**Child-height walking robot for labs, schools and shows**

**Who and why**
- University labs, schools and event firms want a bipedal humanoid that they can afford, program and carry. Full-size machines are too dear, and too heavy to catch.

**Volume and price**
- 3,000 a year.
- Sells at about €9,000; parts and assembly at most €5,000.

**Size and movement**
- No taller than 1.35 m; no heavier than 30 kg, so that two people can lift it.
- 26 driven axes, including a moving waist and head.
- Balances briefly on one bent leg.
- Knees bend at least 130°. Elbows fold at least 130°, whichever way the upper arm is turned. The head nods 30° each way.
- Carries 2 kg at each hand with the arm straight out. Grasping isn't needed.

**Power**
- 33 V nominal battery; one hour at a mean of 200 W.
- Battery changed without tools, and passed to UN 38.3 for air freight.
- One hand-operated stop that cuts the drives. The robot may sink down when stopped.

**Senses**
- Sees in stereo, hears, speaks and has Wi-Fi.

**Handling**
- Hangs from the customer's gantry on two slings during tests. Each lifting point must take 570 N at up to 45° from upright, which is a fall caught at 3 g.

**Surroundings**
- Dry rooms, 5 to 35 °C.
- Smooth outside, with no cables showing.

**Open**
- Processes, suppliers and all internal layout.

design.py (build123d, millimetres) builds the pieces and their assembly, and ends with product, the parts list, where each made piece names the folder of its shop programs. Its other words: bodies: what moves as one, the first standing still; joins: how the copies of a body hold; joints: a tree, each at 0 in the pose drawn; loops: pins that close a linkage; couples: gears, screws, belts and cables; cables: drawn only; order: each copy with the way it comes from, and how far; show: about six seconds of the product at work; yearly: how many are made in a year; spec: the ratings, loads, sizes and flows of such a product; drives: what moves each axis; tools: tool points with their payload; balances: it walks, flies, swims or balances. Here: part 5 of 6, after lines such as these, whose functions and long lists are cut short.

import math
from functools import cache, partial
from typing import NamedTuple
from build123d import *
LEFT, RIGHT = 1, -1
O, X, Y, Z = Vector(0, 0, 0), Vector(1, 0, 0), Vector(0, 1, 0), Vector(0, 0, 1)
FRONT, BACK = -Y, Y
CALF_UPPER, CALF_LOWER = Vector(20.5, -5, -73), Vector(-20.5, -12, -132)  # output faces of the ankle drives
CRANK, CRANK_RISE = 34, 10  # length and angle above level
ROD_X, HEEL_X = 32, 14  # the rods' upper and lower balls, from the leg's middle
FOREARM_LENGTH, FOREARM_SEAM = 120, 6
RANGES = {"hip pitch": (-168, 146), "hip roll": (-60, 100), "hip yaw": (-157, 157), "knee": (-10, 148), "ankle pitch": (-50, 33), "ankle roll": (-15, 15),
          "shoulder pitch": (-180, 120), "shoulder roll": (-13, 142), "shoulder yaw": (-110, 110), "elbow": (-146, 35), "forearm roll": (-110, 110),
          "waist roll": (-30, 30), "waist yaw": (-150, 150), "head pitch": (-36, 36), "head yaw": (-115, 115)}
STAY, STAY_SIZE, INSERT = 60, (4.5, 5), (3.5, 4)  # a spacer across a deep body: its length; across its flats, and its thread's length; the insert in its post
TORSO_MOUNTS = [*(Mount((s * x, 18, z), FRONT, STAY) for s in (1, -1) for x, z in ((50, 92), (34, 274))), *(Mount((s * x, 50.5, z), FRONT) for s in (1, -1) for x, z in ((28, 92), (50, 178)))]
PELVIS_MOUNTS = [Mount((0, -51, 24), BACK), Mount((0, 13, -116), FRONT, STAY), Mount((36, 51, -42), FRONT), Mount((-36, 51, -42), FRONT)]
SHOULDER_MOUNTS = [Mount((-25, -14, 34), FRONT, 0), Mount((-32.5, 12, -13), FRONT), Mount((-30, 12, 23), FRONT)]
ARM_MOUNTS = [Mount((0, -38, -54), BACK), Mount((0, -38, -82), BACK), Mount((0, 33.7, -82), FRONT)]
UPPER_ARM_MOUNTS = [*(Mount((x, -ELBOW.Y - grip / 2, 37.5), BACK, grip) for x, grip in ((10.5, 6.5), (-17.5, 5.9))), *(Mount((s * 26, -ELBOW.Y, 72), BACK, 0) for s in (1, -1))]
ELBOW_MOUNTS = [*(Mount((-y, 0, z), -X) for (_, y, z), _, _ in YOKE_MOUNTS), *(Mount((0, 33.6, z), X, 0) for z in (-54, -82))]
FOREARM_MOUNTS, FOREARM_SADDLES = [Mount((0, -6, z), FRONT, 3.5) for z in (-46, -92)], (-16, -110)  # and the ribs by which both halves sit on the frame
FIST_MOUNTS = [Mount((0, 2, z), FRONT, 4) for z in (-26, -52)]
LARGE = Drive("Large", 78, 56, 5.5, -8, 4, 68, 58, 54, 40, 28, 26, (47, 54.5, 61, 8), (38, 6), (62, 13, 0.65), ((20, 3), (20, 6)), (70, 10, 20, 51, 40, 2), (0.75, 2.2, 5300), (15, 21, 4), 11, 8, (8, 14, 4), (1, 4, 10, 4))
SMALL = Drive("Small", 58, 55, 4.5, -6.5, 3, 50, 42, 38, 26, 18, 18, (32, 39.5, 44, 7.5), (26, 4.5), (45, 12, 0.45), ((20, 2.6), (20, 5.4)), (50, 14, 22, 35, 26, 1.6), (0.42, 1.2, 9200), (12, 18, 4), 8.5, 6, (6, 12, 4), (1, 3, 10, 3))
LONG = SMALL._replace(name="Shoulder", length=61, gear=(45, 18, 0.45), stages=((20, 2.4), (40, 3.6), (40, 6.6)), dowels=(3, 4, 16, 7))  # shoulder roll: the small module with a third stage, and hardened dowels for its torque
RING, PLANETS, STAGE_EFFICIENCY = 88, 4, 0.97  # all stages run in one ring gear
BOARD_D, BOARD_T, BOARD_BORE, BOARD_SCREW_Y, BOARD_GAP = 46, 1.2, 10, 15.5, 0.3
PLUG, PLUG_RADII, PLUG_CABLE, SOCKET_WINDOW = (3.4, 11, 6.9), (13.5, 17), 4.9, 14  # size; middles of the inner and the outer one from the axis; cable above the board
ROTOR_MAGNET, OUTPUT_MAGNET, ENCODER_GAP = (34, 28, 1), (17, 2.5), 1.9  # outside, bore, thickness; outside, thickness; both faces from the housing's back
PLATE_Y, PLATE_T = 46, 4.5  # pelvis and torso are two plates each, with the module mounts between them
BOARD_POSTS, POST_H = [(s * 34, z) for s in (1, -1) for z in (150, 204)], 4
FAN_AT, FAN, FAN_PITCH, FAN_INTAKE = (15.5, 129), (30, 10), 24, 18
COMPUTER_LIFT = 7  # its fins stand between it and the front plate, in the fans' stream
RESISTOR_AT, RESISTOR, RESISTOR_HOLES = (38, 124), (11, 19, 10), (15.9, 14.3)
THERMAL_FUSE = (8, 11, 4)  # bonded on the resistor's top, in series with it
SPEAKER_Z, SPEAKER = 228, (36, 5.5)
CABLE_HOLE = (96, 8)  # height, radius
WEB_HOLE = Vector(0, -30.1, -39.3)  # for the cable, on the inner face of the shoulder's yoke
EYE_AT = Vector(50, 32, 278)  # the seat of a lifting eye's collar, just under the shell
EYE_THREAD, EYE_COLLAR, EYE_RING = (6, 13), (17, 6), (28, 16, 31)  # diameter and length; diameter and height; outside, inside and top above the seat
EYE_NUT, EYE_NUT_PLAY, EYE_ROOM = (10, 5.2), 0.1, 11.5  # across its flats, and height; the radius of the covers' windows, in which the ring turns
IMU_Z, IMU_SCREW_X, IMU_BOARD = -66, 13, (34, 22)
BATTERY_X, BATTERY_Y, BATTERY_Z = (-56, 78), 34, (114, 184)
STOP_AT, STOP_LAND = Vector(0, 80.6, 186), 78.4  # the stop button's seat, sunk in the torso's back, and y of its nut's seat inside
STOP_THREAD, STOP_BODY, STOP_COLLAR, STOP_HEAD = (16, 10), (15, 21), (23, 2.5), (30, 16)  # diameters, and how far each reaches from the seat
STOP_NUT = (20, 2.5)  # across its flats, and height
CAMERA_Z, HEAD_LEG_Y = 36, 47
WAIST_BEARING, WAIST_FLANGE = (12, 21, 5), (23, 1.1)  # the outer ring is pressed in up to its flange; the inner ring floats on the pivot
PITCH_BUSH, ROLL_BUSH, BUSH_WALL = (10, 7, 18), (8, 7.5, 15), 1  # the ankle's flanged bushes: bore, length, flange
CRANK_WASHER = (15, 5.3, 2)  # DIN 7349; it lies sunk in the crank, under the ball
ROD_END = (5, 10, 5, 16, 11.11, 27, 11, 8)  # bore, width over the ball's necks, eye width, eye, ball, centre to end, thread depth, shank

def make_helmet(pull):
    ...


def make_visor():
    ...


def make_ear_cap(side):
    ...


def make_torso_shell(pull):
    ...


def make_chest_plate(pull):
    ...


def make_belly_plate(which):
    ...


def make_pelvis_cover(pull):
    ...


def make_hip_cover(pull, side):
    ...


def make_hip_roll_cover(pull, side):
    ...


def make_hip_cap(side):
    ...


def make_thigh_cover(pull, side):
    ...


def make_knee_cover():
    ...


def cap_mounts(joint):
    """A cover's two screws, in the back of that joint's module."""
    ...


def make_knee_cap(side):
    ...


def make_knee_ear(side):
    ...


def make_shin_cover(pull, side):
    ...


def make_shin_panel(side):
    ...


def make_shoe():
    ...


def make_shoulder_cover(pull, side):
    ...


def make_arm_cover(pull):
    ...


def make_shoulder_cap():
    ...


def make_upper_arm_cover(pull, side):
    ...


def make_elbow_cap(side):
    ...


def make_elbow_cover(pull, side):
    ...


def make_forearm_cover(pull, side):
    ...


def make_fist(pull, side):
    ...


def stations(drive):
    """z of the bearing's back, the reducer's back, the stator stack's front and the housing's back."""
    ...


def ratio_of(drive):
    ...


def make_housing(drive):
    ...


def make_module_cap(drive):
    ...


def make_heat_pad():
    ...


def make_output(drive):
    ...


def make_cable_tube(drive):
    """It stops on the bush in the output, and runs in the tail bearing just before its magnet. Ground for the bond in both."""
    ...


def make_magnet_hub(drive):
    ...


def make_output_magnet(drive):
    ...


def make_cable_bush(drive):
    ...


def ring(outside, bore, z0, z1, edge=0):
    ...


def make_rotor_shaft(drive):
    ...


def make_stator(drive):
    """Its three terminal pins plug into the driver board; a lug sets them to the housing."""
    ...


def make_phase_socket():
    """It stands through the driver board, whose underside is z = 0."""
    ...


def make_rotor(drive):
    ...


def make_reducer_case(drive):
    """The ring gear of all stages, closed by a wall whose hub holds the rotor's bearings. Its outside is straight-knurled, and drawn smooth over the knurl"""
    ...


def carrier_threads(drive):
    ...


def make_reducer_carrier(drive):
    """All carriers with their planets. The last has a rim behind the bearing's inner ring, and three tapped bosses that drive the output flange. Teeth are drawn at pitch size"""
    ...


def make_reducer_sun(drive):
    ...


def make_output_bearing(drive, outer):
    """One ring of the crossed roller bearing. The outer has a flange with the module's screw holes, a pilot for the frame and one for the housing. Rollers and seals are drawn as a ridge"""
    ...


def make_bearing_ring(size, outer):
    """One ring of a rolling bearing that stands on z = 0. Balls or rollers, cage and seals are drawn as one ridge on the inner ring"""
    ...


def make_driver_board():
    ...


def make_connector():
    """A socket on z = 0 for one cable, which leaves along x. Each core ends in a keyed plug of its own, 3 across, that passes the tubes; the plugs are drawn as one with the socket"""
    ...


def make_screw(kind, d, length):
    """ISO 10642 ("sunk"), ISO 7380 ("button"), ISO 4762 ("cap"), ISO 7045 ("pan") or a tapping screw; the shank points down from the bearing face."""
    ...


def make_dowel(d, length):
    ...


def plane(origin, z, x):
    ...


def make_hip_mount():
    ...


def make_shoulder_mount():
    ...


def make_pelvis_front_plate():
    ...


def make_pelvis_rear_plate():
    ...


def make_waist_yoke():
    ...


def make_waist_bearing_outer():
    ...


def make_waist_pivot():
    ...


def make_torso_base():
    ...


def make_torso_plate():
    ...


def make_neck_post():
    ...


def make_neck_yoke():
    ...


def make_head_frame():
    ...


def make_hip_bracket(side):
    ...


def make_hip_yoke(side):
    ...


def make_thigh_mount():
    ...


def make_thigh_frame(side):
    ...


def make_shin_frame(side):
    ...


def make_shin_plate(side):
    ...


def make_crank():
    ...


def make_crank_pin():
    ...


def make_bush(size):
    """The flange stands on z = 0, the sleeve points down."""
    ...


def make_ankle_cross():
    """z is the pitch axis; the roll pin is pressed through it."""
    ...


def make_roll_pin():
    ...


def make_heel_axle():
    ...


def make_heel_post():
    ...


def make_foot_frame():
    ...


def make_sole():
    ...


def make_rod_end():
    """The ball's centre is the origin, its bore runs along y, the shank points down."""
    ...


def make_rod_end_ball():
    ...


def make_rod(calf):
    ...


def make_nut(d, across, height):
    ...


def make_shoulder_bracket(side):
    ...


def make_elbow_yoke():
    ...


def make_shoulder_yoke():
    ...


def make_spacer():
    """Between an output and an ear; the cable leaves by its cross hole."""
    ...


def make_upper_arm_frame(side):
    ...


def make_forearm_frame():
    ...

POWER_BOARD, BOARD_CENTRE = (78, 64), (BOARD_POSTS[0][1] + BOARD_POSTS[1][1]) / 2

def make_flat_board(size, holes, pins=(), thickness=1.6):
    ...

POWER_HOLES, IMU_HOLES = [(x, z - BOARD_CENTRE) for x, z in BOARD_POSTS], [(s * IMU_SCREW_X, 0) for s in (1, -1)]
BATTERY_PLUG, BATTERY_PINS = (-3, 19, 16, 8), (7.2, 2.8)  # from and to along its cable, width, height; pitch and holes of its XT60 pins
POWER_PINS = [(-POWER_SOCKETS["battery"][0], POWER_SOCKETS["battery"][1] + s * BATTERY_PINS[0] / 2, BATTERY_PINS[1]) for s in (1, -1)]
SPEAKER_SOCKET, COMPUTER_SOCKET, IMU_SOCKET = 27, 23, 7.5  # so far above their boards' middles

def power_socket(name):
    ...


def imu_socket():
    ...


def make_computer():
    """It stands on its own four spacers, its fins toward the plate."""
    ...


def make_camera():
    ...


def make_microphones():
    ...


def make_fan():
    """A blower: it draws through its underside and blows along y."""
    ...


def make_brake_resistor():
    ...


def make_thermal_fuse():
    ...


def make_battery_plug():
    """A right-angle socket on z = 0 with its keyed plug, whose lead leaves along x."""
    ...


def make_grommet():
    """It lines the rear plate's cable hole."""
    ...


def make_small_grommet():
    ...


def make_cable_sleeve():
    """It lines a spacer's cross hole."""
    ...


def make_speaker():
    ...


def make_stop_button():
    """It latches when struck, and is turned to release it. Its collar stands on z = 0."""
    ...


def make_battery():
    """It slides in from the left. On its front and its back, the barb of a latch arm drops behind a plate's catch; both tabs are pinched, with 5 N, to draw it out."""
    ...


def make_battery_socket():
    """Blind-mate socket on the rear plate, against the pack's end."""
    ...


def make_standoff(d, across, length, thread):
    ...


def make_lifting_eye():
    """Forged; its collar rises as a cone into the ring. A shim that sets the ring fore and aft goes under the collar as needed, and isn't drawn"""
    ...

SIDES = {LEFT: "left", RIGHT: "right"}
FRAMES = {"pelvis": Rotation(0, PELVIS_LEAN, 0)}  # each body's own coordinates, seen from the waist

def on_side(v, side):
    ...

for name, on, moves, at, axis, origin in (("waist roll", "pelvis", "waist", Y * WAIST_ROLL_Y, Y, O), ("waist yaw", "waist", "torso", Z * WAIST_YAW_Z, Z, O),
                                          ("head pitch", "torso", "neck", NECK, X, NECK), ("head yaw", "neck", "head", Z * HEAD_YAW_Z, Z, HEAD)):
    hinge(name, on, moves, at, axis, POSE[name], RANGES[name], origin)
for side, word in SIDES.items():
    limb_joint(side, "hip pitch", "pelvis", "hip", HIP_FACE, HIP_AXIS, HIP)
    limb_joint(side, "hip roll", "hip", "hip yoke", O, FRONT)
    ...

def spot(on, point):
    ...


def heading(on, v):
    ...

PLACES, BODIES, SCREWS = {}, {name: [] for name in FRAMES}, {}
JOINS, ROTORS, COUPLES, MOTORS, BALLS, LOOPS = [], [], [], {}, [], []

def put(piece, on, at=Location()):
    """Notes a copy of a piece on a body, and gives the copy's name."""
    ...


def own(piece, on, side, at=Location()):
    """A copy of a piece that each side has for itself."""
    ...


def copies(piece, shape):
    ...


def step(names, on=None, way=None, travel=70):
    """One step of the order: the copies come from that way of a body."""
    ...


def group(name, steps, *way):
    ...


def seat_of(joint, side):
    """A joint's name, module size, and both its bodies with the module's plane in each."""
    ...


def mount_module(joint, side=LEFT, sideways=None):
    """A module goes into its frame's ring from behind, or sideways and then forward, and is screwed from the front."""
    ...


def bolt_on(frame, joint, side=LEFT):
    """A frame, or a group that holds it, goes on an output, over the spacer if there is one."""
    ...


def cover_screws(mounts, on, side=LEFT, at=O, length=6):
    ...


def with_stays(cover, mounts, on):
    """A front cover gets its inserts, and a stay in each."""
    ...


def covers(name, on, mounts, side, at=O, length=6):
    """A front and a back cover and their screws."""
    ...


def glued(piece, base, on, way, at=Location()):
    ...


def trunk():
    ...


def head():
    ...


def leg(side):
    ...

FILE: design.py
def arm(side):
    """The arm is built and covered aside, and bolted on through the window of its shoulder cap; its cable is plugged in before the shoulder's back cover goes on."""
    word, out = SIDES[side], X * side
    shoulder, top, upper, elbow, forearm = (f"{word} {name}" for name in ("shoulder", "arm", "upper arm", "elbow", "forearm"))
    steps = [*bolt_on(own("shoulder bracket", shoulder, side), "shoulder pitch", side), *mount_module("shoulder roll", side)]
    front, *back = covers("shoulder", shoulder, SHOULDER_MOUNTS, side)
    yoke, ear = put("Shoulder yoke", top), put("Arm front", top)
    aside = [step(yoke), glued("Small grommet", yoke, top, BACK, plane(WEB_HOLE, BACK, X)), *mount_module("shoulder yaw", side),
             step(ear, top, FRONT), step(put("Arm back", top), top, BACK), *cover_screws(ARM_MOUNTS, top, side, length=5),
             *bolt_on(own("upper arm frame", upper, side), "shoulder yaw", side), *mount_module("elbow", side), *covers("upper arm", upper, UPPER_ARM_MOUNTS, side),
             step(own("elbow cap", upper, side), upper, -out), *cover_screws(cap_mounts("elbow"), upper, side, length=5),
             {"group": elbow, "steps": [step(put("Elbow yoke", elbow, Rotation(0, 0, 90 * side))), *mount_module("forearm roll", side)]}, *bolt_on(f"@{elbow}", "elbow", side),
             *bolt_on(put("Forearm frame", forearm), "forearm roll", side),
             step(own("elbow outer", elbow, side), elbow, out), step(own("elbow inner", elbow, side), elbow, -out), *cover_screws(ELBOW_MOUNTS, elbow, side),
             *covers("forearm", forearm, FOREARM_MOUNTS, side), *covers("fist", forearm, FIST_MOUNTS, side, -Z * FOREARM_LENGTH)]
    return [*steps, front, {"group": top, "steps": aside}, *bolt_on(f"@{top}", "shoulder roll", side), *back, glued("Shoulder cap", ear, top, FRONT)]


def trunk_covers():
    steps = [*group("pelvis shield", with_stays(put("Pelvis shield", "pelvis"), PELVIS_MOUNTS, "pelvis"), "pelvis", FRONT, 90), step(put("Pelvis back", "pelvis"), "pelvis", BACK), *cover_screws(PELVIS_MOUNTS, "pelvis")]
    front, back, battery = put("Torso front", "torso"), put("Torso back", "torso"), put("Battery", "torso")
    stop, nut = put("Stop button", "torso", plane(STOP_AT, BACK, X)), put("Stop button nut", "torso", plane(Vector(0, STOP_LAND, STOP_AT.Z), FRONT, X))
    steps += [*group("torso front", with_stays(front, TORSO_MOUNTS, "torso"), "torso", FRONT, 90), *group("torso back", [step(back), step(stop, "torso", BACK, 30), step(nut, "torso", FRONT, 40)], "torso", BACK, 90), *cover_screws(TORSO_MOUNTS, "torso"), glued("Back yoke", back, "torso", BACK),
              *(glued(piece, front, "torso", FRONT) for piece in ("Chest plate", "Upper belly plate", "Lower belly plate")),
              step([put("Lifting eye", "torso", Pos(on_side(EYE_AT, side))) for side in SIDES], "torso", Z, 30), step(battery, "torso", X, 150)]
    JOINS.extend([battery, f"Torso plate-{k}", "snap"] for k in (1, 2))
    return steps


ORDER = [*trunk(), *trunk_covers(), *head(), *leg(LEFT), *leg(RIGHT), *arm(LEFT), *arm(RIGHT)]


# ---------------------------------------------------------------- the harness
# Corners of each cable in a link's coordinates, from the module or socket before it to the module named.
WAYS = {
    "waist yaw": ("torso", [(0, 61, CABLE_HOLE[0]), (0, 0, CABLE_HOLE[0])]),
    "waist roll": ("waist", [(0, 38, -9.4), (0, 49, 0)]),
    "inertial board": ("pelvis", [(0, 101.9, -44), (0, 59.5, -43.5)]),
    "under the yaw module": ("waist", [(0, 0, -14.3), (0, 21, -14.3), (0, 38.5, -8.4), (0, 50, 0)]),
    "behind the roll module": ("pelvis", [(0, 105.2, 0), (0, 105.2, -43), (0, 76, -43)]),
    "hip pitch": ("pelvis", [(6, 62, -43.5), (7, 50, -48), (26, 31, -53)]),
    "hip roll": ("hip", [(-19, 0, 68), (12, 19.5, 61), (10.5, 24, 50), (4.5, 27.5, 38.5)]),
    "hip yaw": ("hip yoke", [(0, -38, 0), (0, -38, -46), (0, -5, -47.5)]),
    "knee": ("thigh", [(-32, -27, 113.1), (-18, -19, 50), (-17.5, -18.6, 35.7), (-39.9, -18.8, 35.55)]),
    "upper calf": ("shin", [(22, 0, 0), (27.8, -21.4, -43.4), (-34, -19.5, -42.5)]),
    "lower calf": ("shin", [(29, -5, -73), (29, -12, -92), (33.4, -12, -104)]),
    "shoulder pitch": ("torso", [(45.5, 53.5, 195), (41, 39.5, 199.5), (36, 29.5, 206.5)]),
    "shoulder roll": ("shoulder", [(-41, 0, 11), (-41, 28.9, 0)]),
    "shoulder yaw": ("arm", [(0, -39.6, 0), (0, -39.6, -41.1)]),
    "elbow": ("upper arm", [(0, 26, 80), (-4, 24, 66), (-20.5, 18.5, 46), (-30.5, 12.5, 24)]),
    "forearm roll": ("elbow", [(27.2, 0, 0), (27.2, 0, -41.1)]),
    "head pitch": ("torso", [(-20, 61, 255), (-18, 42, 272), (-15, 16, 296), (-15, 22, 329), (-31.9, 24, 343)]),
    "head yaw": ("neck", [(27.2, 0, 0), (27.2, 0, 34), (0, 0, 34)]),
    "computer": ("torso", [(-12, -56.5, 201), (-12, 0, 201), (-12, 0, 282), (-9, 16, 302), (-9, 25, 328), (-20, 29, 338), (-33, 23, 346)]),
    "camera": ("head", [(0, -33.5, 111.2), (0, -33.5, 92), (24, -37, 68), (24, -37, CAMERA_Z), (24, -HEAD_LEG_Y, CAMERA_Z)]),
    "microphones": ("head", [(-24, -HEAD_LEG_Y, CAMERA_Z), (-24, -37, CAMERA_Z), (-24, -37, 76), (-34, -20, 76), (-34, 20, 76), (-17, 37, 76), (-17, HEAD_LEG_Y, 76)]),
}
# A limb's cable is two power cores and a twisted pair in thin ETFE, loose and without a jacket, so that it twists freely in the hollow axes.
HEAVY, LIGHT, BATTERY_CORE, PAIR, USB, LEAD = 2, 1.5, 3.1, 1.2, 2, 1.2  # over the insulation: cores of 1.5, 0.75 and 4 mm2; the pair; a USB lead; the small leads
BEND = 3.1  # radius in diameters
RED, DARK, GREY = "red rubber", "black rubber", "grey rubber"


def bunch(d):
    """(diameter, across, above, finish) of each core; the pair lies in the groove between the two others."""
    return [(d, d / 2, -0.2, RED), (d, -d / 2, -0.2, DARK), (PAIR, 0, math.sqrt((d + PAIR) ** 2 - d ** 2) / 2 - 0.2, GREY)]


def ribbon(d):
    return [(d, (d + PAIR) / 2, 0, RED), (d, -(d + PAIR) / 2, 0, DARK), (PAIR, 0, 0, GREY)]


def twin(d):
    return [(d, d / 2, 0, RED), (d, -d / 2, 0, DARK)]


def single(d):
    return [(d, 0, 0, DARK)]


def cable(cores, corners, across=None):
    """The cores of one cable through corners (body, point), with an arc at each. They start side by side along across, or else flat in the first bend."""
    points = [Vector(spot(on, p)) for on, p in corners]
    ways = [(b - a).normalized() for a, b in zip(points, points[1:])]
    r, middle = max(BEND * d + math.hypot(u, v) for d, u, v, _ in cores), [(corners[0][0], points[0], ways[0])]
    for (on, _), p, a, b in zip(corners[1:], points[1:], ways, ways[1:]):
        half = math.radians(a.get_angle(b)) / 2
        crest = [(on, p + (b - a).normalized() * r * (1 / math.cos(half) - 1), (a + b).normalized())] if half > 0.3 else []
        middle += [(on, p - a * r * math.tan(half), a), *crest, (on, p + b * r * math.tan(half), b)]
    middle.append((corners[-1][0], points[-1], ways[-1]))
    across, sections = ways[0].cross(ways[1]) if across is None else Vector(heading(corners[0][0], across)), []
    for on, p, way in [s for s, after in zip(middle, middle[1:]) if (after[1] - s[1]).length > 0.6] + middle[-1:]:
        across = (across - way * across.dot(way)).normalized()
        sections.append((on, p, way, across))
    return [{"d": d, "finish": finish, "through": [[on, [round(c, 2) for c in p + side * u + way.cross(side) * v], [round(c, 4) for c in way]] for on, p, way, side in sections]} for d, u, v, finish in cores]


def way_to(name, side=LEFT):
    on, corners = WAYS[name]
    return [(on if on in FRAMES else f"{SIDES[side]} {on}", on_side(p, side)) for p in corners]


def beside(corners, shift):
    """The same way, for a cable that shares it with others."""
    return [(on, Vector(p) + shift) for on, p in corners]


def plug_face(joint, side, r, height=PLUG_CABLE):
    """A point on the line through a module's two connectors, r from its axis."""
    _, drive, on, at, _, _ = seat_of(joint, side)
    return on, at.from_local_coords((r, 0, stations(drive)[3] - BOARD_GAP - BOARD_T - height))


def outer_face(joint, side=LEFT):
    return [plug_face(joint, side, PLUG_RADII[1] + PLUG[0] / 2)]


def hollow_axis(joint, side=LEFT):
    """From the inner connector to the axis."""
    return [plug_face(joint, side, PLUG_RADII[0] - PLUG[0] / 2), plug_face(joint, side, 0)]


def past_plugs(joint):
    """The USB lead passes over a module's connectors to its axis."""
    return [plug_face(joint, LEFT, r, PLUG[2] + USB / 2 + 0.3) for r in (PLUG_RADII[1] + 5, 0)]


def from_power(name):
    return [("torso", power_socket(name).from_local_coords((PLUG[0] / 2, 0, PLUG_CABLE)))]


def chain(d, joints, side=LEFT):
    """Each module feeds the next through its hollow axis."""
    return [(bunch(d), hollow_axis(a, side) + way_to(b, side) + outer_face(b, side)) for a, b in zip(joints, joints[1:])]


def on_torso(*points):
    return [("torso", Vector(p)) for p in points]


def trunk_cables():
    """The waist's cable, and on each side of it a leg's, lie flat together in both waist tubes."""
    imu = imu_socket().from_local_coords((PLUG[0] / 2, 0, PLUG_CABLE))
    runs = [(ribbon(LIGHT), from_power("waist") + way_to("waist yaw") + hollow_axis("waist yaw")[::-1], Y),
            (ribbon(LIGHT), outer_face("waist yaw") + way_to("waist roll") + hollow_axis("waist roll")[::-1], Z),
            (bunch(LIGHT), outer_face("waist roll") + way_to("inertial board") + [("pelvis", imu)])]
    for side, word in SIDES.items():
        start, shift = from_power(f"{word} leg"), X * side * (HEAVY + LIGHT) / 2
        shared = beside(start, -Z * 35 - X * start[0][1].X) + way_to("waist yaw") + way_to("under the yaw module") + way_to("behind the roll module")
        runs.append((ribbon(HEAVY), start + beside(start, -Z * 12) + beside(shared, shift) + way_to("hip pitch", side) + outer_face("hip pitch", side), Y))
    return runs


def head_cables():
    """Motor cable and USB lead share both neck axes; the microphones plug into the camera's hub."""
    (first, axis), (last, top) = hollow_axis("head pitch"), hollow_axis("head yaw")
    rise, (over, centre) = way_to("head yaw"), past_plugs("head pitch")
    usb = way_to("computer") + [over] + beside([centre, *rise, past_plugs("head yaw")[1]], Y * 1.6) + way_to("camera")
    return [(bunch(LIGHT), from_power("neck") + way_to("head pitch") + outer_face("head pitch")), (bunch(LIGHT), [first, *beside([axis, *rise, top], -Y), last]),
            (single(USB), usb), (single(USB), way_to("microphones"))]


def brake_cables():
    """From the power board to the resistor, from its other end to the thermal fuse, and back."""
    (x, z), plate, start = RESISTOR_AT, PLATE_Y + PLATE_T, from_power("brake")
    lead, reach, fuse = start + beside(start, -Z * 5), RESISTOR[1] / 2, plate + RESISTOR[2] + THERMAL_FUSE[2] / 2
    ends = (Vector(x, plate + 6.5, z + reach), Vector(x, fuse - LIGHT / 2, z + THERMAL_FUSE[1] / 2))
    link = on_torso((x, plate + 2.4, z - reach), (x, plate + 2.4, z - reach - 6), (x, fuse, z - reach - 6), (x, fuse, z - THERMAL_FUSE[1] / 2))
    return [*(([(LIGHT, s * LIGHT / 2, 0, finish)], lead + on_torso((x, end.Y, z + reach + 4.5), end), Y) for s, finish, end in zip((-1, 1), (RED, DARK), ends)), (single(LIGHT), link)]


def stop_cable():
    """A loop over the power board, long enough to be plugged in before the torso's back cover goes on."""
    start, z = from_power("stop"), STOP_AT.Z
    x, y = start[0][1].X, start[0][1].Y
    return twin(LEAD), start + on_torso((x, y, z - 25), (-20, y, z - 25), (-20, y, z), (-STOP_BODY[0] / 2, y, z))


def harness():
    plate, board = PLATE_Y + PLATE_T, PLATE_Y + PLATE_T + POST_H
    battery = power_socket("battery").from_local_coords((BATTERY_PLUG[1], 0, BATTERY_PLUG[3] / 2))
    x, tag = BATTERY_X[0] - 6.5, SPEAKER_Z - SPEAKER[0] / 2 + 3
    runs = [(twin(BATTERY_CORE), on_torso((x, PLATE_Y, battery.Z - 5), (x, battery.Y, battery.Z - 3), battery)),
            (single(4), on_torso(*((0, y, BOARD_CENTRE + COMPUTER_SOCKET) for y in (board - 6, 5 - COMPUTER_LIFT - board))), X),  # 12 V, bus pairs and sound between power board and computer, in a sleeve
            (twin(LEAD), on_torso((0, board - 2, tag), (0, board + 6, tag), (0, board + 6, BOARD_CENTRE + SPEAKER_SOCKET + 2.8)), X), stop_cable(), *brake_cables(), *trunk_cables(), *head_cables()]
    for side, word in SIDES.items():
        runs += [(twin(LEAD), on_torso((side * 28, -plate - 6, FAN_AT[1] + FAN[0] / 2), (side * 28, -board - COMPUTER_LIFT, BOARD_POSTS[0][1] + 6)), X),
                 *chain(HEAVY, ("hip pitch", "hip roll"), side), (bunch(HEAVY), hollow_axis("hip roll", side) + way_to("hip yaw", side) + hollow_axis("hip yaw", side)[::-1]),
                 (ribbon(HEAVY), (outer_face("hip yaw", side) + way_to("knee", side) + outer_face("knee", side))[::-1]), *chain(HEAVY, ("knee", "upper calf", "lower calf"), side),
                 (bunch(LIGHT), from_power(f"{word} arm") + way_to("shoulder pitch", side) + outer_face("shoulder pitch", side)),
                 *chain(LIGHT, ("shoulder pitch", "shoulder roll", "shoulder yaw", "elbow", "forearm roll"), side)]
    return runs


if __name__ == "__main__":
    assembly = Compound(children=[
        *copies("Helmet front", make_helmet(FRONT)),  # Helmet front
        *copies("Helmet back", make_helmet(BACK)),  # Helmet back
        *copies("Visor", make_visor()),  # Visor
        *copies("Left ear cap", make_ear_cap(LEFT)),  # Left ear cap
        *copies("Right ear cap", make_ear_cap(RIGHT)),  # Right ear cap
        *copies("Torso front", make_torso_shell(FRONT)),  # Torso front
        *copies("Torso back", make_torso_shell(BACK)),  # Torso back
        *copies("Chest plate", make_chest_plate(FRONT)),  # Chest plate
        *copies("Back yoke", make_chest_plate(BACK)),  # Back yoke
        *copies("Upper belly plate", make_belly_plate("upper")),  # Upper belly plate
        *copies("Lower belly plate", make_belly_plate("lower")),  # Lower belly plate
        *copies("Pelvis shield", make_pelvis_cover(FRONT)),  # Pelvis shield
        *copies("Pelvis back", make_pelvis_cover(BACK)),  # Pelvis back
        *copies("Left hip front", make_hip_cover(FRONT, LEFT)),  # Left hip front
        *copies("Right hip front", make_hip_cover(FRONT, RIGHT)),  # Right hip front
        *copies("Left hip back", make_hip_cover(BACK, LEFT)),  # Left hip back
        *copies("Right hip back", make_hip_cover(BACK, RIGHT)),  # Right hip back
        *copies("Left hip yoke front", make_hip_roll_cover(FRONT, LEFT)),  # Left hip yoke front
        *copies("Right hip yoke front", make_hip_roll_cover(FRONT, RIGHT)),  # Right hip yoke front
        *copies("Left hip yoke back", make_hip_roll_cover(BACK, LEFT)),  # Left hip yoke back
        *copies("Right hip yoke back", make_hip_roll_cover(BACK, RIGHT)),  # Right hip yoke back
        *copies("Left thigh front", make_thigh_cover(FRONT, LEFT)),  # Left thigh front
        *copies("Right thigh front", make_thigh_cover(FRONT, RIGHT)),  # Right thigh front
        *copies("Left thigh back", make_thigh_cover(BACK, LEFT)),  # Left thigh back
        *copies("Right thigh back", make_thigh_cover(BACK, RIGHT)),  # Right thigh back
        *copies("Left shin front", make_shin_cover(FRONT, LEFT)),  # Left shin front
        *copies("Right shin front", make_shin_cover(FRONT, RIGHT)),  # Right shin front
        *copies("Left shin back", make_shin_cover(BACK, LEFT)),  # Left shin back
        *copies("Right shin back", make_shin_cover(BACK, RIGHT)),  # Right shin back
        *copies("Left shoulder front", make_shoulder_cover(FRONT, LEFT)),  # Left shoulder front
        *copies("Right shoulder front", make_shoulder_cover(FRONT, RIGHT)),  # Right shoulder front
        *copies("Left shoulder back", make_shoulder_cover(BACK, LEFT)),  # Left shoulder back
        *copies("Right shoulder back", make_shoulder_cover(BACK, RIGHT)),  # Right shoulder back
        *copies("Left upper arm front", make_upper_arm_cover(FRONT, LEFT)),  # Left upper arm front
        *copies("Right upper arm front", make_upper_arm_cover(FRONT, RIGHT)),  # Right upper arm front
        *copies("Left upper arm back", make_upper_arm_cover(BACK, LEFT)),  # Left upper arm back
        *copies("Right upper arm back", make_upper_arm_cover(BACK, RIGHT)),  # Right upper arm back
        *copies("Left forearm front", make_forearm_cover(FRONT, LEFT)),  # Left forearm front
        *copies("Right forearm front", make_forearm_cover(FRONT, RIGHT)),  # Right forearm front
        *copies("Left forearm back", make_forearm_cover(BACK, LEFT)),  # Left forearm back
        *copies("Right forearm back", make_forearm_cover(BACK, RIGHT)),  # Right forearm back
        *copies("Left fist front", make_fist(FRONT, LEFT)),  # Left fist front
        *copies("Right fist front", make_fist(FRONT, RIGHT)),  # Right fist front
        *copies("Left fist back", make_fist(BACK, LEFT)),  # Left fist back
        *copies("Right fist back", make_fist(BACK, RIGHT)),  # Right fist back
        *copies("Left elbow outer", make_elbow_cover(X, LEFT)),  # Left elbow outer
        *copies("Right elbow outer", make_elbow_cover(X, RIGHT)),  # Right elbow outer
        *copies("Left elbow inner", make_elbow_cover(-X, LEFT)),  # Left elbow inner
        *copies("Right elbow inner", make_elbow_cover(-X, RIGHT)),  # Right elbow inner
        *copies("Left hip cap", make_hip_cap(LEFT)),  # Left hip cap
        *copies("Right hip cap", make_hip_cap(RIGHT)),  # Right hip cap
        *copies("Left shin panel", make_shin_panel(LEFT)),  # Left shin panel
        *copies("Right shin panel", make_shin_panel(RIGHT)),  # Right shin panel
        *copies("Knee cover", make_knee_cover()),  # Knee cover
        *copies("Shoe", make_shoe()),  # Shoe
        *copies("Shoulder cap", make_shoulder_cap()),  # Shoulder cap
        *copies("Left knee cap", make_knee_cap(LEFT)),  # Left knee cap
        *copies("Right knee cap", make_knee_cap(RIGHT)),  # Right knee cap
        *copies("Left knee ear", make_knee_ear(LEFT)),  # Left knee ear
        *copies("Right knee ear", make_knee_ear(RIGHT)),  # Right knee ear
        *copies("Left elbow cap", make_elbow_cap(LEFT)),  # Left elbow cap
        *copies("Right elbow cap", make_elbow_cap(RIGHT)),  # Right elbow cap

        *copies("Hip mount", make_hip_mount()),  # Hip mount
        *copies("Shoulder mount", make_shoulder_mount()),  # Shoulder mount
        *copies("Pelvis front plate", make_pelvis_front_plate()),  # Pelvis front plate
        *copies("Pelvis rear plate", make_pelvis_rear_plate()),  # Pelvis rear plate
        *copies("Waist yoke", make_waist_yoke()),  # Waist yoke
        *copies("Torso base", make_torso_base()),  # Torso base
        *copies("Torso plate", make_torso_plate()),  # Torso plate
        *copies("Neck post", make_neck_post()),  # Neck post
        *copies("Neck yoke", make_neck_yoke()),  # Neck yoke
        *copies("Head frame", make_head_frame()),  # Head frame
        *copies("Thigh mount", make_thigh_mount()),  # Thigh mount
        *copies("Crank", make_crank()),  # Crank
        *copies("Foot frame", make_foot_frame()),  # Foot frame
        *copies("Heel post", make_heel_post()),  # Heel post
        *copies("Elbow yoke", make_elbow_yoke()),  # Elbow yoke
        *copies("Forearm frame", make_forearm_frame()),  # Forearm frame
        *copies("Left hip bracket", make_hip_bracket(LEFT)),  # Left hip bracket
        *copies("Right hip bracket", make_hip_bracket(RIGHT)),  # Right hip bracket
        *copies("Left hip yoke", make_hip_yoke(LEFT)),  # Left hip yoke
        *copies("Right hip yoke", make_hip_yoke(RIGHT)),  # Right hip yoke
        *copies("Left thigh frame", make_thigh_frame(LEFT)),  # Left thigh frame
        *copies("Right thigh frame", make_thigh_frame(RIGHT)),  # Right thigh frame
        *copies("Left shin frame", make_shin_frame(LEFT)),  # Left shin frame
        *copies("Right shin frame", make_shin_frame(RIGHT)),  # Right shin frame
        *copies("Left shin plate", make_shin_plate(LEFT)),  # Left shin plate
        *copies("Right shin plate", make_shin_plate(RIGHT)),  # Right shin plate
        *copies("Left shoulder bracket", make_shoulder_bracket(LEFT)),  # Left shoulder bracket
        *copies("Right shoulder bracket", make_shoulder_bracket(RIGHT)),  # Right shoulder bracket
        *copies("Left upper arm frame", make_upper_arm_frame(LEFT)),  # Left upper arm frame
        *copies("Right upper arm frame", make_upper_arm_frame(RIGHT)),  # Right upper arm frame
        *copies("Shoulder yoke", make_shoulder_yoke()),  # Shoulder yoke
        *copies("Arm front", make_arm_cover(FRONT)),  # Arm front
        *copies("Arm back", make_arm_cover(BACK)),  # Arm back
        *copies("Sole", make_sole()),  # Sole
        *copies("Spacer", make_spacer()),  # Spacer
        *copies("Waist pivot", make_waist_pivot()),  # Waist pivot
        *copies("Ankle cross", make_ankle_cross()),  # Ankle cross
        *copies("Ankle roll pin", make_roll_pin()),  # Ankle roll pin
        *copies("Crank pin", make_crank_pin()),  # Crank pin
        *copies("Heel axle", make_heel_axle()),  # Heel axle
        *copies("Upper rod", make_rod(CALF_UPPER)),  # Upper rod
        *copies("Lower rod", make_rod(CALF_LOWER)),  # Lower rod
        *copies("Driver board", make_driver_board()),  # Driver board
        *copies("Power board", make_flat_board(POWER_BOARD, POWER_HOLES, POWER_PINS)),  # Power board
        *copies("Inertial board", make_flat_board(IMU_BOARD, IMU_HOLES)),  # Inertial board
        *copies("Large housing", make_housing(LARGE)),  # Large housing
        *copies("Large module cap", make_module_cap(LARGE)),  # Large module cap
        *copies("Large output flange", make_output(LARGE)),  # Large output flange
        *copies("Large cable tube", make_cable_tube(LARGE)),  # Large cable tube
        *copies("Large cable bush", make_cable_bush(LARGE)),  # Large cable bush
        *copies("Large rotor shaft", make_rotor_shaft(LARGE)),  # Large rotor shaft
        *copies("Large stator", make_stator(LARGE)),  # Large stator
        *copies("Large rotor", make_rotor(LARGE)),  # Large rotor
        *copies("Large reducer case", make_reducer_case(LARGE)),  # Large reducer case
        *copies("Large reducer carrier", make_reducer_carrier(LARGE)),  # Large reducer carrier
        *copies("Large reducer sun", make_reducer_sun(LARGE)),  # Large reducer sun
        *copies("Large output bearing outer ring", make_output_bearing(LARGE, True)),  # Large output bearing outer ring
        *copies("Large rotor bearing outer ring", make_bearing_ring(LARGE.rotor_bearing, True)),  # Large rotor bearing outer ring
        *copies("Large output bearing inner ring", make_output_bearing(LARGE, False)),  # Large output bearing inner ring
        *copies("Large rotor bearing inner ring", make_bearing_ring(LARGE.rotor_bearing, False)),  # Large rotor bearing inner ring
        *copies("Large tail bearing outer ring", make_bearing_ring(LARGE.tail_bearing, True)),  # Large tail bearing outer ring
        *copies("Large tail bearing inner ring", make_bearing_ring(LARGE.tail_bearing, False)),  # Large tail bearing inner ring
        *copies("Large output encoder magnet", make_output_magnet(LARGE)),  # Large output encoder magnet
        *copies("Large magnet hub", make_magnet_hub(LARGE)),  # Large magnet hub
        *copies("Small housing", make_housing(SMALL)),  # Small housing
        *copies("Small module cap", make_module_cap(SMALL)),  # Small module cap
        *copies("Small output flange", make_output(SMALL)),  # Small output flange
        *copies("Small cable tube", make_cable_tube(SMALL)),  # Small cable tube
        *copies("Small cable bush", make_cable_bush(SMALL)),  # Small cable bush
        *copies("Small rotor shaft", make_rotor_shaft(SMALL)),  # Small rotor shaft
        *copies("Small stator", make_stator(SMALL)),  # Small stator
        *copies("Small rotor", make_rotor(SMALL)),  # Small rotor
        *copies("Small reducer case", make_reducer_case(SMALL)),  # Small reducer case
        *copies("Small reducer carrier", make_reducer_carrier(SMALL)),  # Small reducer carrier
        *copies("Small reducer sun", make_reducer_sun(SMALL)),  # Small reducer sun
        *copies("Small output bearing outer ring", make_output_bearing(SMALL, True)),  # Small output bearing outer ring
        *copies("Small rotor bearing outer ring", make_bearing_ring(SMALL.rotor_bearing, True)),  # Small rotor bearing outer ring
        *copies("Small output bearing inner ring", make_output_bearing(SMALL, False)),  # Small output bearing inner ring
        *copies("Small rotor bearing inner ring", make_bearing_ring(SMALL.rotor_bearing, False)),  # Small rotor bearing inner ring
        *copies("Small tail bearing outer ring", make_bearing_ring(SMALL.tail_bearing, True)),  # Small tail bearing outer ring
        *copies("Small tail bearing inner ring", make_bearing_ring(SMALL.tail_bearing, False)),  # Small tail bearing inner ring
        *copies("Small output encoder magnet", make_output_magnet(SMALL)),  # Small output encoder magnet
        *copies("Small magnet hub", make_magnet_hub(SMALL)),  # Small magnet hub
        *copies("Rotor encoder magnet", ring(*ROTOR_MAGNET[:2], 0, ROTOR_MAGNET[2])),  # Rotor encoder magnet
        *copies("Phase socket", make_phase_socket()),  # Phase socket
        *copies("Heat pad", make_heat_pad()),  # Heat pad
        *copies("Ankle pitch bush", make_bush(PITCH_BUSH)),  # Ankle pitch bush
        *copies("Ankle roll bush", make_bush(ROLL_BUSH)),  # Ankle roll bush
        *copies("Waist bearing outer ring", make_waist_bearing_outer()),  # Waist bearing outer ring
        *copies("Waist bearing inner ring", make_bearing_ring(WAIST_BEARING, False)),  # Waist bearing inner ring
        *copies("Shoulder housing", make_housing(LONG)),  # Shoulder housing
        *copies("Shoulder output flange", make_output(LONG)),  # Shoulder output flange
        *copies("Shoulder cable tube", make_cable_tube(LONG)),  # Shoulder cable tube
        *copies("Shoulder reducer case", make_reducer_case(LONG)),  # Shoulder reducer case
        *copies("Shoulder reducer carrier", make_reducer_carrier(LONG)),  # Shoulder reducer carrier
        *copies("Shoulder reducer sun", make_reducer_sun(LONG)),  # Shoulder reducer sun
        *copies("Rod end", make_rod_end()),  # Rod end
        *copies("Rod end ball", make_rod_end_ball()),  # Rod end ball
        *copies("Thin nut M5", make_nut(5, 8, 2.7)),  # Thin nut M5
        *copies("Washer M4", ring(12, 4.3, 0, 1)),  # Washer M4
        *copies("Crank washer", ring(*CRANK_WASHER[:2], 0, CRANK_WASHER[2])),  # Crank washer
        *copies("Dowel 3x10", make_dowel(3, 10)),  # Dowel 3x10
        *copies("Dowel 3x16", make_dowel(3, 16)),  # Dowel 3x16
        *copies("Dowel 4x10", make_dowel(4, 10)),  # Dowel 4x10
        *copies("Dowel 4x16", make_dowel(4, 16)),  # Dowel 4x16
        *copies("Computer", make_computer()),  # Computer
        *copies("Camera", make_camera()),  # Camera
        *copies("Microphone array", make_microphones()),  # Microphone array
        *copies("Bus connector", make_connector()),  # Bus connector
        *copies("Battery connector", make_battery_plug()),  # Battery connector
        *copies("Brake resistor", make_brake_resistor()),  # Brake resistor
        *copies("Thermal fuse", make_thermal_fuse()),  # Thermal fuse
        *copies("Fan", make_fan()),  # Fan
        *copies("Speaker", make_speaker()),  # Speaker
        *copies("Battery", make_battery()),  # Battery
        *copies("Small grommet", make_small_grommet()),  # Small grommet
        *copies("Cable sleeve", make_cable_sleeve()),  # Cable sleeve
        *copies("Grommet", make_grommet()),  # Grommet
        *copies("Battery socket", make_battery_socket()),  # Battery socket
        *copies("Nut M6", make_nut(EYE_THREAD[0], *EYE_NUT)),  # Nut M6
        *copies("Cover stay", make_standoff(2.5, STAY_SIZE[0], STAY, STAY_SIZE[1])),  # Cover stay
        *copies("Insert M2.5", ring(INSERT[0], 2.5, -INSERT[1], 0)),  # Insert M2.5
        *copies("Lifting eye", make_lifting_eye()),  # Lifting eye
        *copies("Stop button", make_stop_button()),  # Stop button
        *copies("Stop button nut", make_nut(STOP_THREAD[0], *STOP_NUT)),  # Stop button nut
        *copies("Pan screw M2x5", make_screw("pan", 2, 5)),  # Pan screw M2x5
        *copies("Cap screw M2x8", make_screw("cap", 2, 8)),  # Cap screw M2x8
        *copies("Countersunk screw M4x12", make_screw("sunk", 4, 12)),  # Countersunk screw M4x12
        *copies("Countersunk screw M4x10", make_screw("sunk", 4, 10)),  # Countersunk screw M4x10
        *copies("Button screw M2.5x6", make_screw("button", 2.5, 6)),  # Button screw M2.5x6
        *copies("Countersunk screw M3x10", make_screw("sunk", 3, 10)),  # Countersunk screw M3x10
        *copies("Button screw M2.5x12", make_screw("button", 2.5, 12)),  # Button screw M2.5x12
        *copies("Button screw M2.5x14", make_screw("button", 2.5, 14)),  # Button screw M2.5x14
        *copies("Tapping screw 2.2x9.5", make_screw("tapping", 2.2, 9.5)),  # Tapping screw 2.2x9.5
        *copies("Countersunk screw M3x20", make_screw("sunk", 3, 20)),  # Countersunk screw M3x20
        *copies("Button screw M2.5x5", make_screw("button", 2.5, 5)),  # Button screw M2.5x5
        *copies("Tapping screw 2.2x13", make_screw("tapping", 2.2, 13)),  # Tapping screw 2.2x13
        *copies("Cap screw M3x10", make_screw("cap", 3, 10)),  # Cap screw M3x10
        *copies("Cap screw M4x14", make_screw("cap", 4, 14)),  # Cap screw M4x14
        *copies("Button screw M4x8", make_screw("button", 4, 8)),  # Button screw M4x8
        *copies("Countersunk screw M3x12", make_screw("sunk", 3, 12)),  # Countersunk screw M3x12
        *copies("Button screw M5x16", make_screw("button", 5, 16)),  # Button screw M5x16
        *copies("Countersunk screw M4x16", make_screw("sunk", 4, 16)),  # Countersunk screw M4x16
        *copies("Countersunk screw M4x20", make_screw("sunk", 4, 20)),  # Countersunk screw M4x20
        *copies("Countersunk screw M3x16", make_screw("sunk", 3, 16)),  # Countersunk screw M3x16
        *copies("Tapping screw 2.2x16", make_screw("tapping", 2.2, 16)),  # Tapping screw 2.2x16
    ])


WHITE, BLUE, BLACK = "#f1f0ec plastic", "#44577f plastic", "#17171a plastic"
LARGE_MOTOR = "frameless torque motor 70 x 10, bore 40, 14 poles, 0.75 N m, 2.2 N m peak, wound for 33 V, with terminal pins"
SMALL_MOTOR = "frameless torque motor 50 x 14, bore 26, 14 poles, 0.42 N m, 1.2 N m peak, wound for 33 V, with terminal pins"
LARGE_BEARING = "crossed roller bearing for robot joints 47 x 78 x 8, bolted outer ring, sealed, static 7 kN, tilting 190 N m"
SMALL_BEARING = "crossed roller bearing for robot joints 32 x 58 x 7.5, bolted outer ring, sealed, static 4.9 kN, tilting 95 N m"


def made(name, material, finish):
    return {"folder": name.lower().replace(" ", "_"), "material": material, "finish": finish}


def boss_threads(drive):
    return [{"male": False, "d": hole.d, "pitch": {3: 0.5, 4: 0.7}[hole.d], "from": list(hole.at), "to": list(hole.at + hole.way * hole.thread)} for hole in carrier_threads(drive)]


def reducer(drive, *grams):
    """Case, carrier and sun of one bought reducer."""
    stages = ", ".join(f"{sun}/{(RING - sun) // 2}/{RING} teeth {width} wide" for sun, width in drive.stages)
    name = f"planetary reducer {drive.gear[0]} x {drive.gear[1]}, {ratio_of(drive):.1f} to 1, {PLANETS} planets a stage, module {drive.gear[2]}: {stages}; hollow sun with hexagon shank, knurled ring gear"
    pieces = {f"{drive.name} reducer {part}": {"bought": name, "material": "case-hardened steel", "finish": "steel", "grams": mass} for part, mass in zip(("case", "carrier", "sun"), grams)}
    pieces[f"{drive.name} reducer carrier"]["threads"] = boss_threads(drive)
    return pieces


PIECES = {
    "Helmet front": made("Helmet front", "PC-ABS", WHITE),
    "Helmet back": made("Helmet back", "PC-ABS", WHITE),
    "Visor": made("Visor", "PC", "#0b0b0d plastic"),
    "Left ear cap": made("Left ear cap", "PC-ABS", BLUE),
    "Right ear cap": made("Right ear cap", "PC-ABS", BLUE),
    "Torso front": made("Torso front", "PC-ABS", BLUE),
    "Torso back": made("Torso back", "PC-ABS", BLUE),
    "Chest plate": made("Chest plate", "PC-ABS", WHITE),
    "Back yoke": made("Back yoke", "PC-ABS", WHITE),
    "Upper belly plate": made("Upper belly plate", "PC-ABS", WHITE),
    "Lower belly plate": made("Lower belly plate", "PC-ABS", WHITE),
    "Pelvis shield": made("Pelvis shield", "PC-ABS", BLUE),
    "Pelvis back": made("Pelvis back", "PC-ABS", BLUE),
    "Left hip front": made("Left hip front", "PC-ABS", WHITE),
    "Right hip front": made("Right hip front", "PC-ABS", WHITE),
    "Left hip back": made("Left hip back", "PC-ABS", WHITE),
    "Right hip back": made("Right hip back", "PC-ABS", WHITE),
    "Left hip yoke front": made("Left hip yoke front", "PC-ABS", WHITE),
    "Right hip yoke front": made("Right hip yoke front", "PC-ABS", WHITE),
    "Left hip yoke back": made("Left hip yoke back", "PC-ABS", WHITE),
    "Right hip yoke back": made("Right hip yoke back", "PC-ABS", WHITE),
    "Left thigh front": made("Left thigh front", "PC-ABS", WHITE),
    "Right thigh front": made("Right thigh front", "PC-ABS", WHITE),
    "Left thigh back": made("Left thigh back", "PC-ABS", WHITE),
    "Right thigh back": made("Right thigh back", "PC-ABS", WHITE),
    "Left shin front": made("Left shin front", "PC-ABS", BLUE),
    "Right shin front": made("Right shin front", "PC-ABS", BLUE),
    "Left shin back": made("Left shin back", "PC-ABS", BLUE),
    "Right shin back": made("Right shin back", "PC-ABS", BLUE),
    "Left shoulder front": made("Left shoulder front", "PC-ABS", BLUE),
    "Right shoulder front": made("Right shoulder front", "PC-ABS", BLUE),
    "Left shoulder back": made("Left shoulder back", "PC-ABS", BLUE),
    "Right shoulder back": made("Right shoulder back", "PC-ABS", BLUE),
    "Left upper arm front": made("Left upper arm front", "PC-ABS", WHITE),
    "Right upper arm front": made("Right upper arm front", "PC-ABS", WHITE),
    "Left upper arm back": made("Left upper arm back", "PC-ABS", WHITE),
    "Right upper arm back": made("Right upper arm back", "PC-ABS", WHITE),
    "Left forearm front": made("Left forearm front", "PC-ABS", BLUE),
    "Right forearm front": made("Right forearm front", "PC-ABS", BLUE),
    "Left forearm back": made("Left forearm back", "PC-ABS", BLUE),
    "Right forearm back": made("Right forearm back", "PC-ABS", BLUE),
    "Left fist front": made("Left fist front", "TPU", BLACK),
    "Right fist front": made("Right fist front", "TPU", BLACK),
    "Left fist back": made("Left fist back", "TPU", BLACK),
    "Right fist back": made("Right fist back", "TPU", BLACK),
    "Left elbow outer": made("Left elbow outer", "PC-ABS", BLUE),
    "Right elbow outer": made("Right elbow outer", "PC-ABS", BLUE),
    "Left elbow inner": made("Left elbow inner", "PC-ABS", WHITE),
    "Right elbow inner": made("Right elbow inner", "PC-ABS", WHITE),
    "Left hip cap": made("Left hip cap", "PC-ABS", WHITE),
    "Right hip cap": made("Right hip cap", "PC-ABS", WHITE),
    "Left shin panel": made("Left shin panel", "PC-ABS", WHITE),
    "Right shin panel": made("Right shin panel", "PC-ABS", WHITE),
    "Knee cover": made("Knee cover", "PC-ABS", "#34425f plastic"),
    "Shoe": made("Shoe", "PA6", WHITE),
    "Shoulder cap": made("Shoulder cap", "PC-ABS", BLUE),
    "Left knee cap": made("Left knee cap", "PC-ABS", BLACK),
    "Right knee cap": made("Right knee cap", "PC-ABS", BLACK),
    "Left knee ear": made("Left knee ear", "PC-ABS", WHITE),
    "Right knee ear": made("Right knee ear", "PC-ABS", WHITE),
    "Left elbow cap": made("Left elbow cap", "PC-ABS", BLACK),
    "Right elbow cap": made("Right elbow cap", "PC-ABS", BLACK),
    "Hip mount": made("Hip mount", "aluminium A380", "black paint"),
    "Shoulder mount": made("Shoulder mount", "aluminium A380", "aluminium"),
    "Pelvis front plate": made("Pelvis front plate", "aluminium A380", "black paint"),
    "Pelvis rear plate": made("Pelvis rear plate", "aluminium A380", "black paint"),
    "Waist yoke": made("Waist yoke", "aluminium A380", "black paint"),
    "Torso base": made("Torso base", "aluminium A380", "black paint"),
    "Torso plate": made("Torso plate", "aluminium A380", "aluminium"),
    "Neck post": made("Neck post", "aluminium A380", "black paint"),
    "Neck yoke": made("Neck yoke", "aluminium A380", "black paint"),
    "Head frame": made("Head frame", "aluminium A380", "aluminium"),
    "Thigh mount": made("Thigh mount", "aluminium A380", "aluminium"),
    "Crank": made("Crank", "aluminium A380", "black paint"),
    "Foot frame": made("Foot frame", "aluminium A380", "black paint"),
    "Heel post": made("Heel post", "aluminium A380", "black paint"),
    "Elbow yoke": made("Elbow yoke", "aluminium A380", "aluminium"),
    "Forearm frame": made("Forearm frame", "aluminium A380", "aluminium"),
    "Left hip bracket": made("Left hip bracket", "aluminium A380", "#f1f0ec paint"),
    "Right hip bracket": made("Right hip bracket", "aluminium A380", "#f1f0ec paint"),
    "Left hip yoke": made("Left hip yoke", "aluminium A380", "aluminium"),
    "Right hip yoke": made("Right hip yoke", "aluminium A380", "aluminium"),
    "Left thigh frame": made("Left thigh frame", "aluminium A380", "black paint"),
    "Right thigh frame": made("Right thigh frame", "aluminium A380", "black paint"),
    "Left shin frame": made("Left shin frame", "aluminium A380", "black paint"),
    "Right shin frame": made("Right shin frame", "aluminium A380", "black paint"),
    "Left shin plate": made("Left shin plate", "aluminium A380", "black paint"),
    "Right shin plate": made("Right shin plate", "aluminium A380", "black paint"),
    "Left shoulder bracket": made("Left shoulder bracket", "aluminium A380", "#44577f paint"),
    "Right shoulder bracket": made("Right shoulder bracket", "aluminium A380", "#44577f paint"),
    "Left upper arm frame": made("Left upper arm frame", "aluminium A380", "aluminium"),
    "Right upper arm frame": made("Right upper arm frame", "aluminium A380", "aluminium"),
    "Shoulder yoke": made("Shoulder yoke", "aluminium A380", "aluminium"),
    "Arm front": made("Arm front", "PC-ABS", WHITE),
    "Arm back": made("Arm back", "PC-ABS", WHITE),
    "Sole": made("Sole", "rubber NR", "black rubber"),
    "Spacer": made("Spacer", "aluminium 6061-T6", "aluminium"),
    "Waist pivot": made("Waist pivot", "stainless steel 303", "steel"),
    "Ankle cross": made("Ankle cross", "alloy steel 42CrMo4", "blackened steel"),
    "Ankle roll pin": made("Ankle roll pin", "alloy steel 42CrMo4", "blackened steel"),
    "Crank pin": made("Crank pin", "alloy steel 42CrMo4", "blackened steel"),
    "Heel axle": made("Heel axle", "alloy steel 42CrMo4", "blackened steel"),
    "Upper rod": made("Upper rod", "stainless steel 304", "steel"),
    "Lower rod": made("Lower rod", "stainless steel 304", "steel"),
    "Driver board": made("Driver board", "FR4", "green"),
    "Power board": made("Power board", "FR4", "green"),
    "Inertial board": made("Inertial board", "FR4", "green"),
    "Large housing": made("Large housing", "aluminium A380", "black paint"),
    "Large module cap": made("Large module cap", "aluminium A380", "black paint"),
    "Large output flange": made("Large output flange", "aluminium 7075-T6", "aluminium"),
    "Large cable tube": made("Large cable tube", "stainless steel 304", "steel"),
    "Large cable bush": made("Large cable bush", "PA6", BLACK),
    "Large rotor shaft": made("Large rotor shaft", "aluminium 7075-T6", "aluminium"),
    "Large magnet hub": made("Large magnet hub", "PA6", BLACK),
    "Large stator": {"bought": LARGE_MOTOR, "material": "laminated silicon steel, copper", "finish": "copper", "grams": 180},
    "Large rotor": {"bought": LARGE_MOTOR, "material": "steel ring with neodymium magnets", "finish": "nickel", "grams": 74},
    **reducer(LARGE, 72, 130, 6),
    "Large output bearing outer ring": {"bought": LARGE_BEARING, "material": "bearing steel", "finish": "steel", "grams": 92},
    "Large rotor bearing outer ring": {"bought": "ball bearing 6702 ZZ C3, 15 x 21 x 4", "material": "bearing steel", "finish": "steel", "grams": 2.2},
    "Large output bearing inner ring": {"bought": LARGE_BEARING, "material": "bearing steel", "finish": "steel", "grams": 39},
    "Large rotor bearing inner ring": {"bought": "ball bearing 6702 ZZ C3, 15 x 21 x 4", "material": "bearing steel", "finish": "steel", "grams": 1.5},
    "Large tail bearing outer ring": {"bought": "ball bearing MR148 ZZ, 8 x 14 x 4", "material": "bearing steel", "finish": "steel", "grams": 1.3},
    "Large tail bearing inner ring": {"bought": "ball bearing MR148 ZZ, 8 x 14 x 4", "material": "bearing steel", "finish": "steel", "grams": 0.9},
    "Large output encoder magnet": {"bought": "ring magnet 17 x 10 x 2.5, magnetised across, neodymium N42", "material": "neodymium", "finish": "nickel", "grams": 2.8},
    "Small housing": made("Small housing", "aluminium A380", "black paint"),
    "Small module cap": made("Small module cap", "aluminium A380", "black paint"),
    "Small output flange": made("Small output flange", "aluminium 7075-T6", "aluminium"),
    "Small cable tube": made("Small cable tube", "stainless steel 304", "steel"),
    "Small cable bush": made("Small cable bush", "PA6", BLACK),
    "Small rotor shaft": made("Small rotor shaft", "aluminium 7075-T6", "aluminium"),
    "Small magnet hub": made("Small magnet hub", "PA6", BLACK),
    "Small stator": {"bought": SMALL_MOTOR, "material": "laminated silicon steel, copper", "finish": "copper", "grams": 112},
    "Small rotor": {"bought": SMALL_MOTOR, "material": "steel ring with neodymium magnets", "finish": "nickel", "grams": 49},
    **reducer(SMALL, 40, 58, 3),
    "Small output bearing outer ring": {"bought": SMALL_BEARING, "material": "bearing steel", "finish": "steel", "grams": 50},
    "Small rotor bearing outer ring": {"bought": "ball bearing 6701 ZZ C3, 12 x 18 x 4", "material": "bearing steel", "finish": "steel", "grams": 1.9},
    "Small output bearing inner ring": {"bought": SMALL_BEARING, "material": "bearing steel", "finish": "steel", "grams": 26},
    "Small rotor bearing inner ring": {"bought": "ball bearing 6701 ZZ C3, 12 x 18 x 4", "material": "bearing steel", "finish": "steel", "grams": 1.2},
    "Small tail bearing outer ring": {"bought": "ball bearing MR126 ZZ, 6 x 12 x 4", "material": "bearing steel", "finish": "steel", "grams": 1.1},
    "Small tail bearing inner ring": {"bought": "ball bearing MR126 ZZ, 6 x 12 x 4", "material": "bearing steel", "finish": "steel", "grams": 0.6},
    "Small output encoder magnet": {"bought": "ring magnet 17 x 8 x 2.5, magnetised across, neodymium N35", "material": "neodymium", "finish": "nickel", "grams": 3.3},
    "Rotor encoder magnet": {"bought": "encoder ring magnet 34 x 28 x 1, 14 poles on its face, neodymium N42", "material": "neodymium", "finish": "nickel", "grams": 2.2},
    "Phase socket": {"bought": "solder-in spring socket for a 1.5 mm pin, 20 A, 40 A peak", "material": "copper alloy", "finish": "gold", "grams": 0.1},
    "Heat pad": {"bought": "soft thermal pad 1 thick, 5 W/m K, die-cut, self-adhesive", "material": "silicone", "finish": "grey rubber", "grams": 0.5},
    "Ankle pitch bush": {"bought": "flanged composite bush 10 x 12 x 7, flange 18", "material": "steel, bronze and PTFE", "finish": "steel", "grams": 2.7},
    "Ankle roll bush": {"bought": "flanged composite bush 8 x 10 x 7.5, flange 15", "material": "steel, bronze and PTFE", "finish": "steel", "grams": 2.2},
    "Waist bearing outer ring": {"bought": "flanged ball bearing F6801 2RS, 12 x 21 x 5, flange 23 x 1.1", "material": "bearing steel", "finish": "steel", "grams": 4.4},
    "Waist bearing inner ring": {"bought": "flanged ball bearing F6801 2RS, 12 x 21 x 5, flange 23 x 1.1", "material": "bearing steel", "finish": "steel", "grams": 2.4},
    "Shoulder housing": made("Shoulder housing", "aluminium A380", "black paint"),
    "Shoulder output flange": made("Shoulder output flange", "aluminium 7075-T6", "aluminium"),
    "Shoulder cable tube": made("Shoulder cable tube", "stainless steel 304", "steel"),
    **reducer(LONG, 56, 88, 3),
    "Rod end": {"bought": "female rod end M5, bore 5, 5.3 kN, tilts 24 degrees", "material": "steel", "finish": "blackened steel", "grams": 12.2, "threads": [{"male": False, "d": 5, "pitch": 0.8, "from": [0, 0, -ROD_END[5]], "to": [0, 0, ROD_END[6] - ROD_END[5]]}]},
    "Rod end ball": {"bought": "female rod end M5, bore 5, 5.3 kN, tilts 24 degrees", "material": "bearing steel", "finish": "chrome", "grams": 3.8},
    "Thin nut M5": {"bought": "ISO4035 M5"},
    "Washer M4": {"bought": "large washer ISO7093 M4, 12 x 1, zinc steel", "material": "steel", "finish": "zinc steel", "grams": 0.8},
    "Crank washer": {"bought": "heavy washer DIN7349 M5, 15 x 2, 300 HV", "material": "steel", "finish": "zinc steel", "grams": 2.4},
    "Dowel 3x10": {"bought": "ISO2338 3x10"},
    "Dowel 3x16": {"bought": "ISO2338 3x16"},
    "Dowel 4x10": {"bought": "ISO2338 4x10"},
    "Dowel 4x16": {"bought": "hardened dowel pin ISO8734 4 x 16", "material": "hardened steel", "finish": "steel", "grams": 1.6},
    "Computer": {"bought": "8-core computer with heat sink, Wi-Fi 6, Bluetooth 5.2, six terminated RS-485 ports, a digital input and output, two fan outputs and audio amplifier, 12 V 15 W", "material": "FR4, aluminium", "finish": "black plastic", "grams": 120},
    "Camera": {"bought": "binocular USB camera module with a hub port, 5 V 1.5 W", "material": "FR4, glass", "finish": "black plastic", "grams": 14},
    "Microphone array": {"bought": "USB array of four microphones, 5 V 0.3 W", "material": "FR4", "finish": "green", "grams": 5},
    "Bus connector": {"bought": "latching board socket with two keyed single-pole power plugs, 3 mm across, 20 A (40 A peak), and a two-pole signal plug", "material": "PA66, copper alloy", "finish": "white plastic", "grams": 0.9},
    "Battery connector": {"bought": "keyed right-angle board connector with plug, 2 contacts, 60 A", "material": "PA66, copper alloy", "finish": "yellow plastic", "grams": 8},
    "Brake resistor": {"bought": "aluminium-housed wirewound resistor 4.7 ohm, 15 W, 350 J pulse, with leads", "material": "aluminium", "finish": "aluminium", "grams": 7},
    "Thermal fuse": {"bought": "thermal fuse 125 C, 15 A at 60 V DC, flat case, with leads", "material": "ceramic, fusible alloy", "finish": "white plastic", "grams": 1.5},
    "Fan": {"bought": "blower fan 30 x 30 x 10, 12 V 1 W, 3 m3/h", "material": "PBT", "finish": "black plastic", "grams": 8},
    "Speaker": {"bought": "small loudspeaker 36 x 5.5, 8 ohm, 2 W", "material": "steel, paper", "finish": "steel", "grams": 12},
    "Stop button": {"bought": "latching emergency-stop button, red mushroom head 30, for a 16 mm hole, 21 deep, two opening contacts in series, with nut and lead", "material": "PA66, copper alloy", "finish": "#c4161c plastic", "grams": 18,
                    "threads": [{"male": True, "d": STOP_THREAD[0], "pitch": 1, "from": [0, 0, 0], "to": [0, 0, -STOP_THREAD[1]]}]},
    "Stop button nut": {"bought": "latching emergency-stop button, red mushroom head 30, for a 16 mm hole, 21 deep, two opening contacts in series, with nut and lead", "material": "aluminium", "finish": "aluminium", "grams": 1,
                        "threads": [{"male": False, "d": STOP_THREAD[0], "pitch": 1, "from": [0, 0, 0], "to": [0, 0, STOP_NUT[1]]}]},
    "Battery": {"bought": "lithium-ion battery pack 9S2P, 33 V 6 Ah, 60 A peak, with protection board, thermistor, 40 A fuse, power button and two pinch latches", "material": "PC-ABS V0 case, 18 cells", "finish": "#c9c9cc plastic", "grams": 1250},
    "Small grommet": {"bought": "cable grommet for a 9 mm hole", "material": "rubber EPDM", "finish": "black rubber", "grams": 0.2},
    "Cable sleeve": {"bought": "silicone sleeving 6 x 0.3, cut to length", "material": "silicone", "finish": "black rubber", "grams": 0.1},
    "Grommet": {"bought": "cable grommet for a 16 mm hole", "material": "rubber EPDM", "finish": "black rubber", "grams": 0.7},
    "Battery socket": {"bought": "keyed blind-mate battery socket, 60 A", "material": "PA66, copper alloy", "finish": "black plastic", "grams": 22},
    "Nut M6": {"bought": "ISO4032 M6"},
    "Cover stay": {"bought": "hexagon standoff M2.5 x 60, male and female, 4.5 across", "material": "aluminium", "finish": "aluminium", "grams": 2.8,
                   "threads": [{"male": True, "d": 2.5, "pitch": 0.45, "from": [0, 0, 0], "to": [0, 0, -STAY_SIZE[1]]}, {"male": False, "d": 2.5, "pitch": 0.45, "from": [0, 0, STAY], "to": [0, 0, STAY - STAY_SIZE[1] - 2]}]},
    "Insert M2.5": {"bought": "INSERT M2.5x4"},
    "Lifting eye": {"bought": "forged eye bolt M6 x 13, eye 16, collar 17, 70 kg, steel C15E, zinc-plated, with locking patch", "material": "forged steel C15E", "finish": "zinc steel", "grams": 25,
                    "threads": [{"male": True, "d": EYE_THREAD[0], "pitch": 1, "from": [0, 0, 0], "to": [0, 0, -EYE_THREAD[1]]}]},
    **{piece: {"bought": standard} for piece, standard in SCREWS.items()},
}


def drive_of(joint):
    """The motor's torque through the reducer. Both calf modules work each ankle axis through their rods; it is rated with the cranks at the worst of their stroke."""
    word, _, axis = joint.partition(" ankle ")
    drive, motor = MOTORS[f"{word} {'upper' if axis == 'pitch' else 'lower'} calf" if axis else joint]
    slant = math.cos(math.radians(RANGES["ankle pitch"][0] + CRANK_RISE))
    (rated, peak, speed), ratio = drive.rating, ratio_of(drive)
    gain = STAGE_EFFICIENCY ** len(drive.stages) * {"pitch": 2 * slant, "roll": 2 * HEEL_X / CRANK}.get(axis, 1)
    entry = {"joint": joint, "by": motor, "rated": round(rated * ratio * gain, 1), "peak": round(peak * ratio * gain), "speed": round(speed * 6 / ratio, -1), "brake": False}
    return {**entry, "with": f"{word} ankle {'roll' if axis == 'pitch' else 'pitch'}"} if axis else entry


def stride(left, right, twist):
    names = ("hip pitch", "knee", "ankle pitch", "shoulder pitch", "elbow")
    return {**{f"{word} {name}": angle for word, angles in zip(SIDES.values(), (left, right)) for name, angle in zip(names, angles)}, "waist yaw": twist, "head yaw": -twist}


LIFTED, CARRYING, STILL = (-55, 85, -25, 30, -10), (0, 0, 0, -45, -45), (0, 0, 0, 0, 0)
GREETING = {"right shoulder pitch": -70, "right shoulder roll": 55, "right shoulder yaw": 70, "right elbow": -70, "right forearm roll": 70, "left shoulder roll": 20, "left shoulder yaw": 40, "left forearm roll": -60,
            "left hip roll": 25, "left hip yaw": 25, "left ankle roll": -10, "waist roll": -10, "head pitch": -15}
KICK = {"right hip roll": 30, "right hip yaw": 30, "right ankle roll": 10, "waist roll": 8, "head pitch": 10}
AT_REST = {name: 0 for name in (*GREETING, *KICK)}
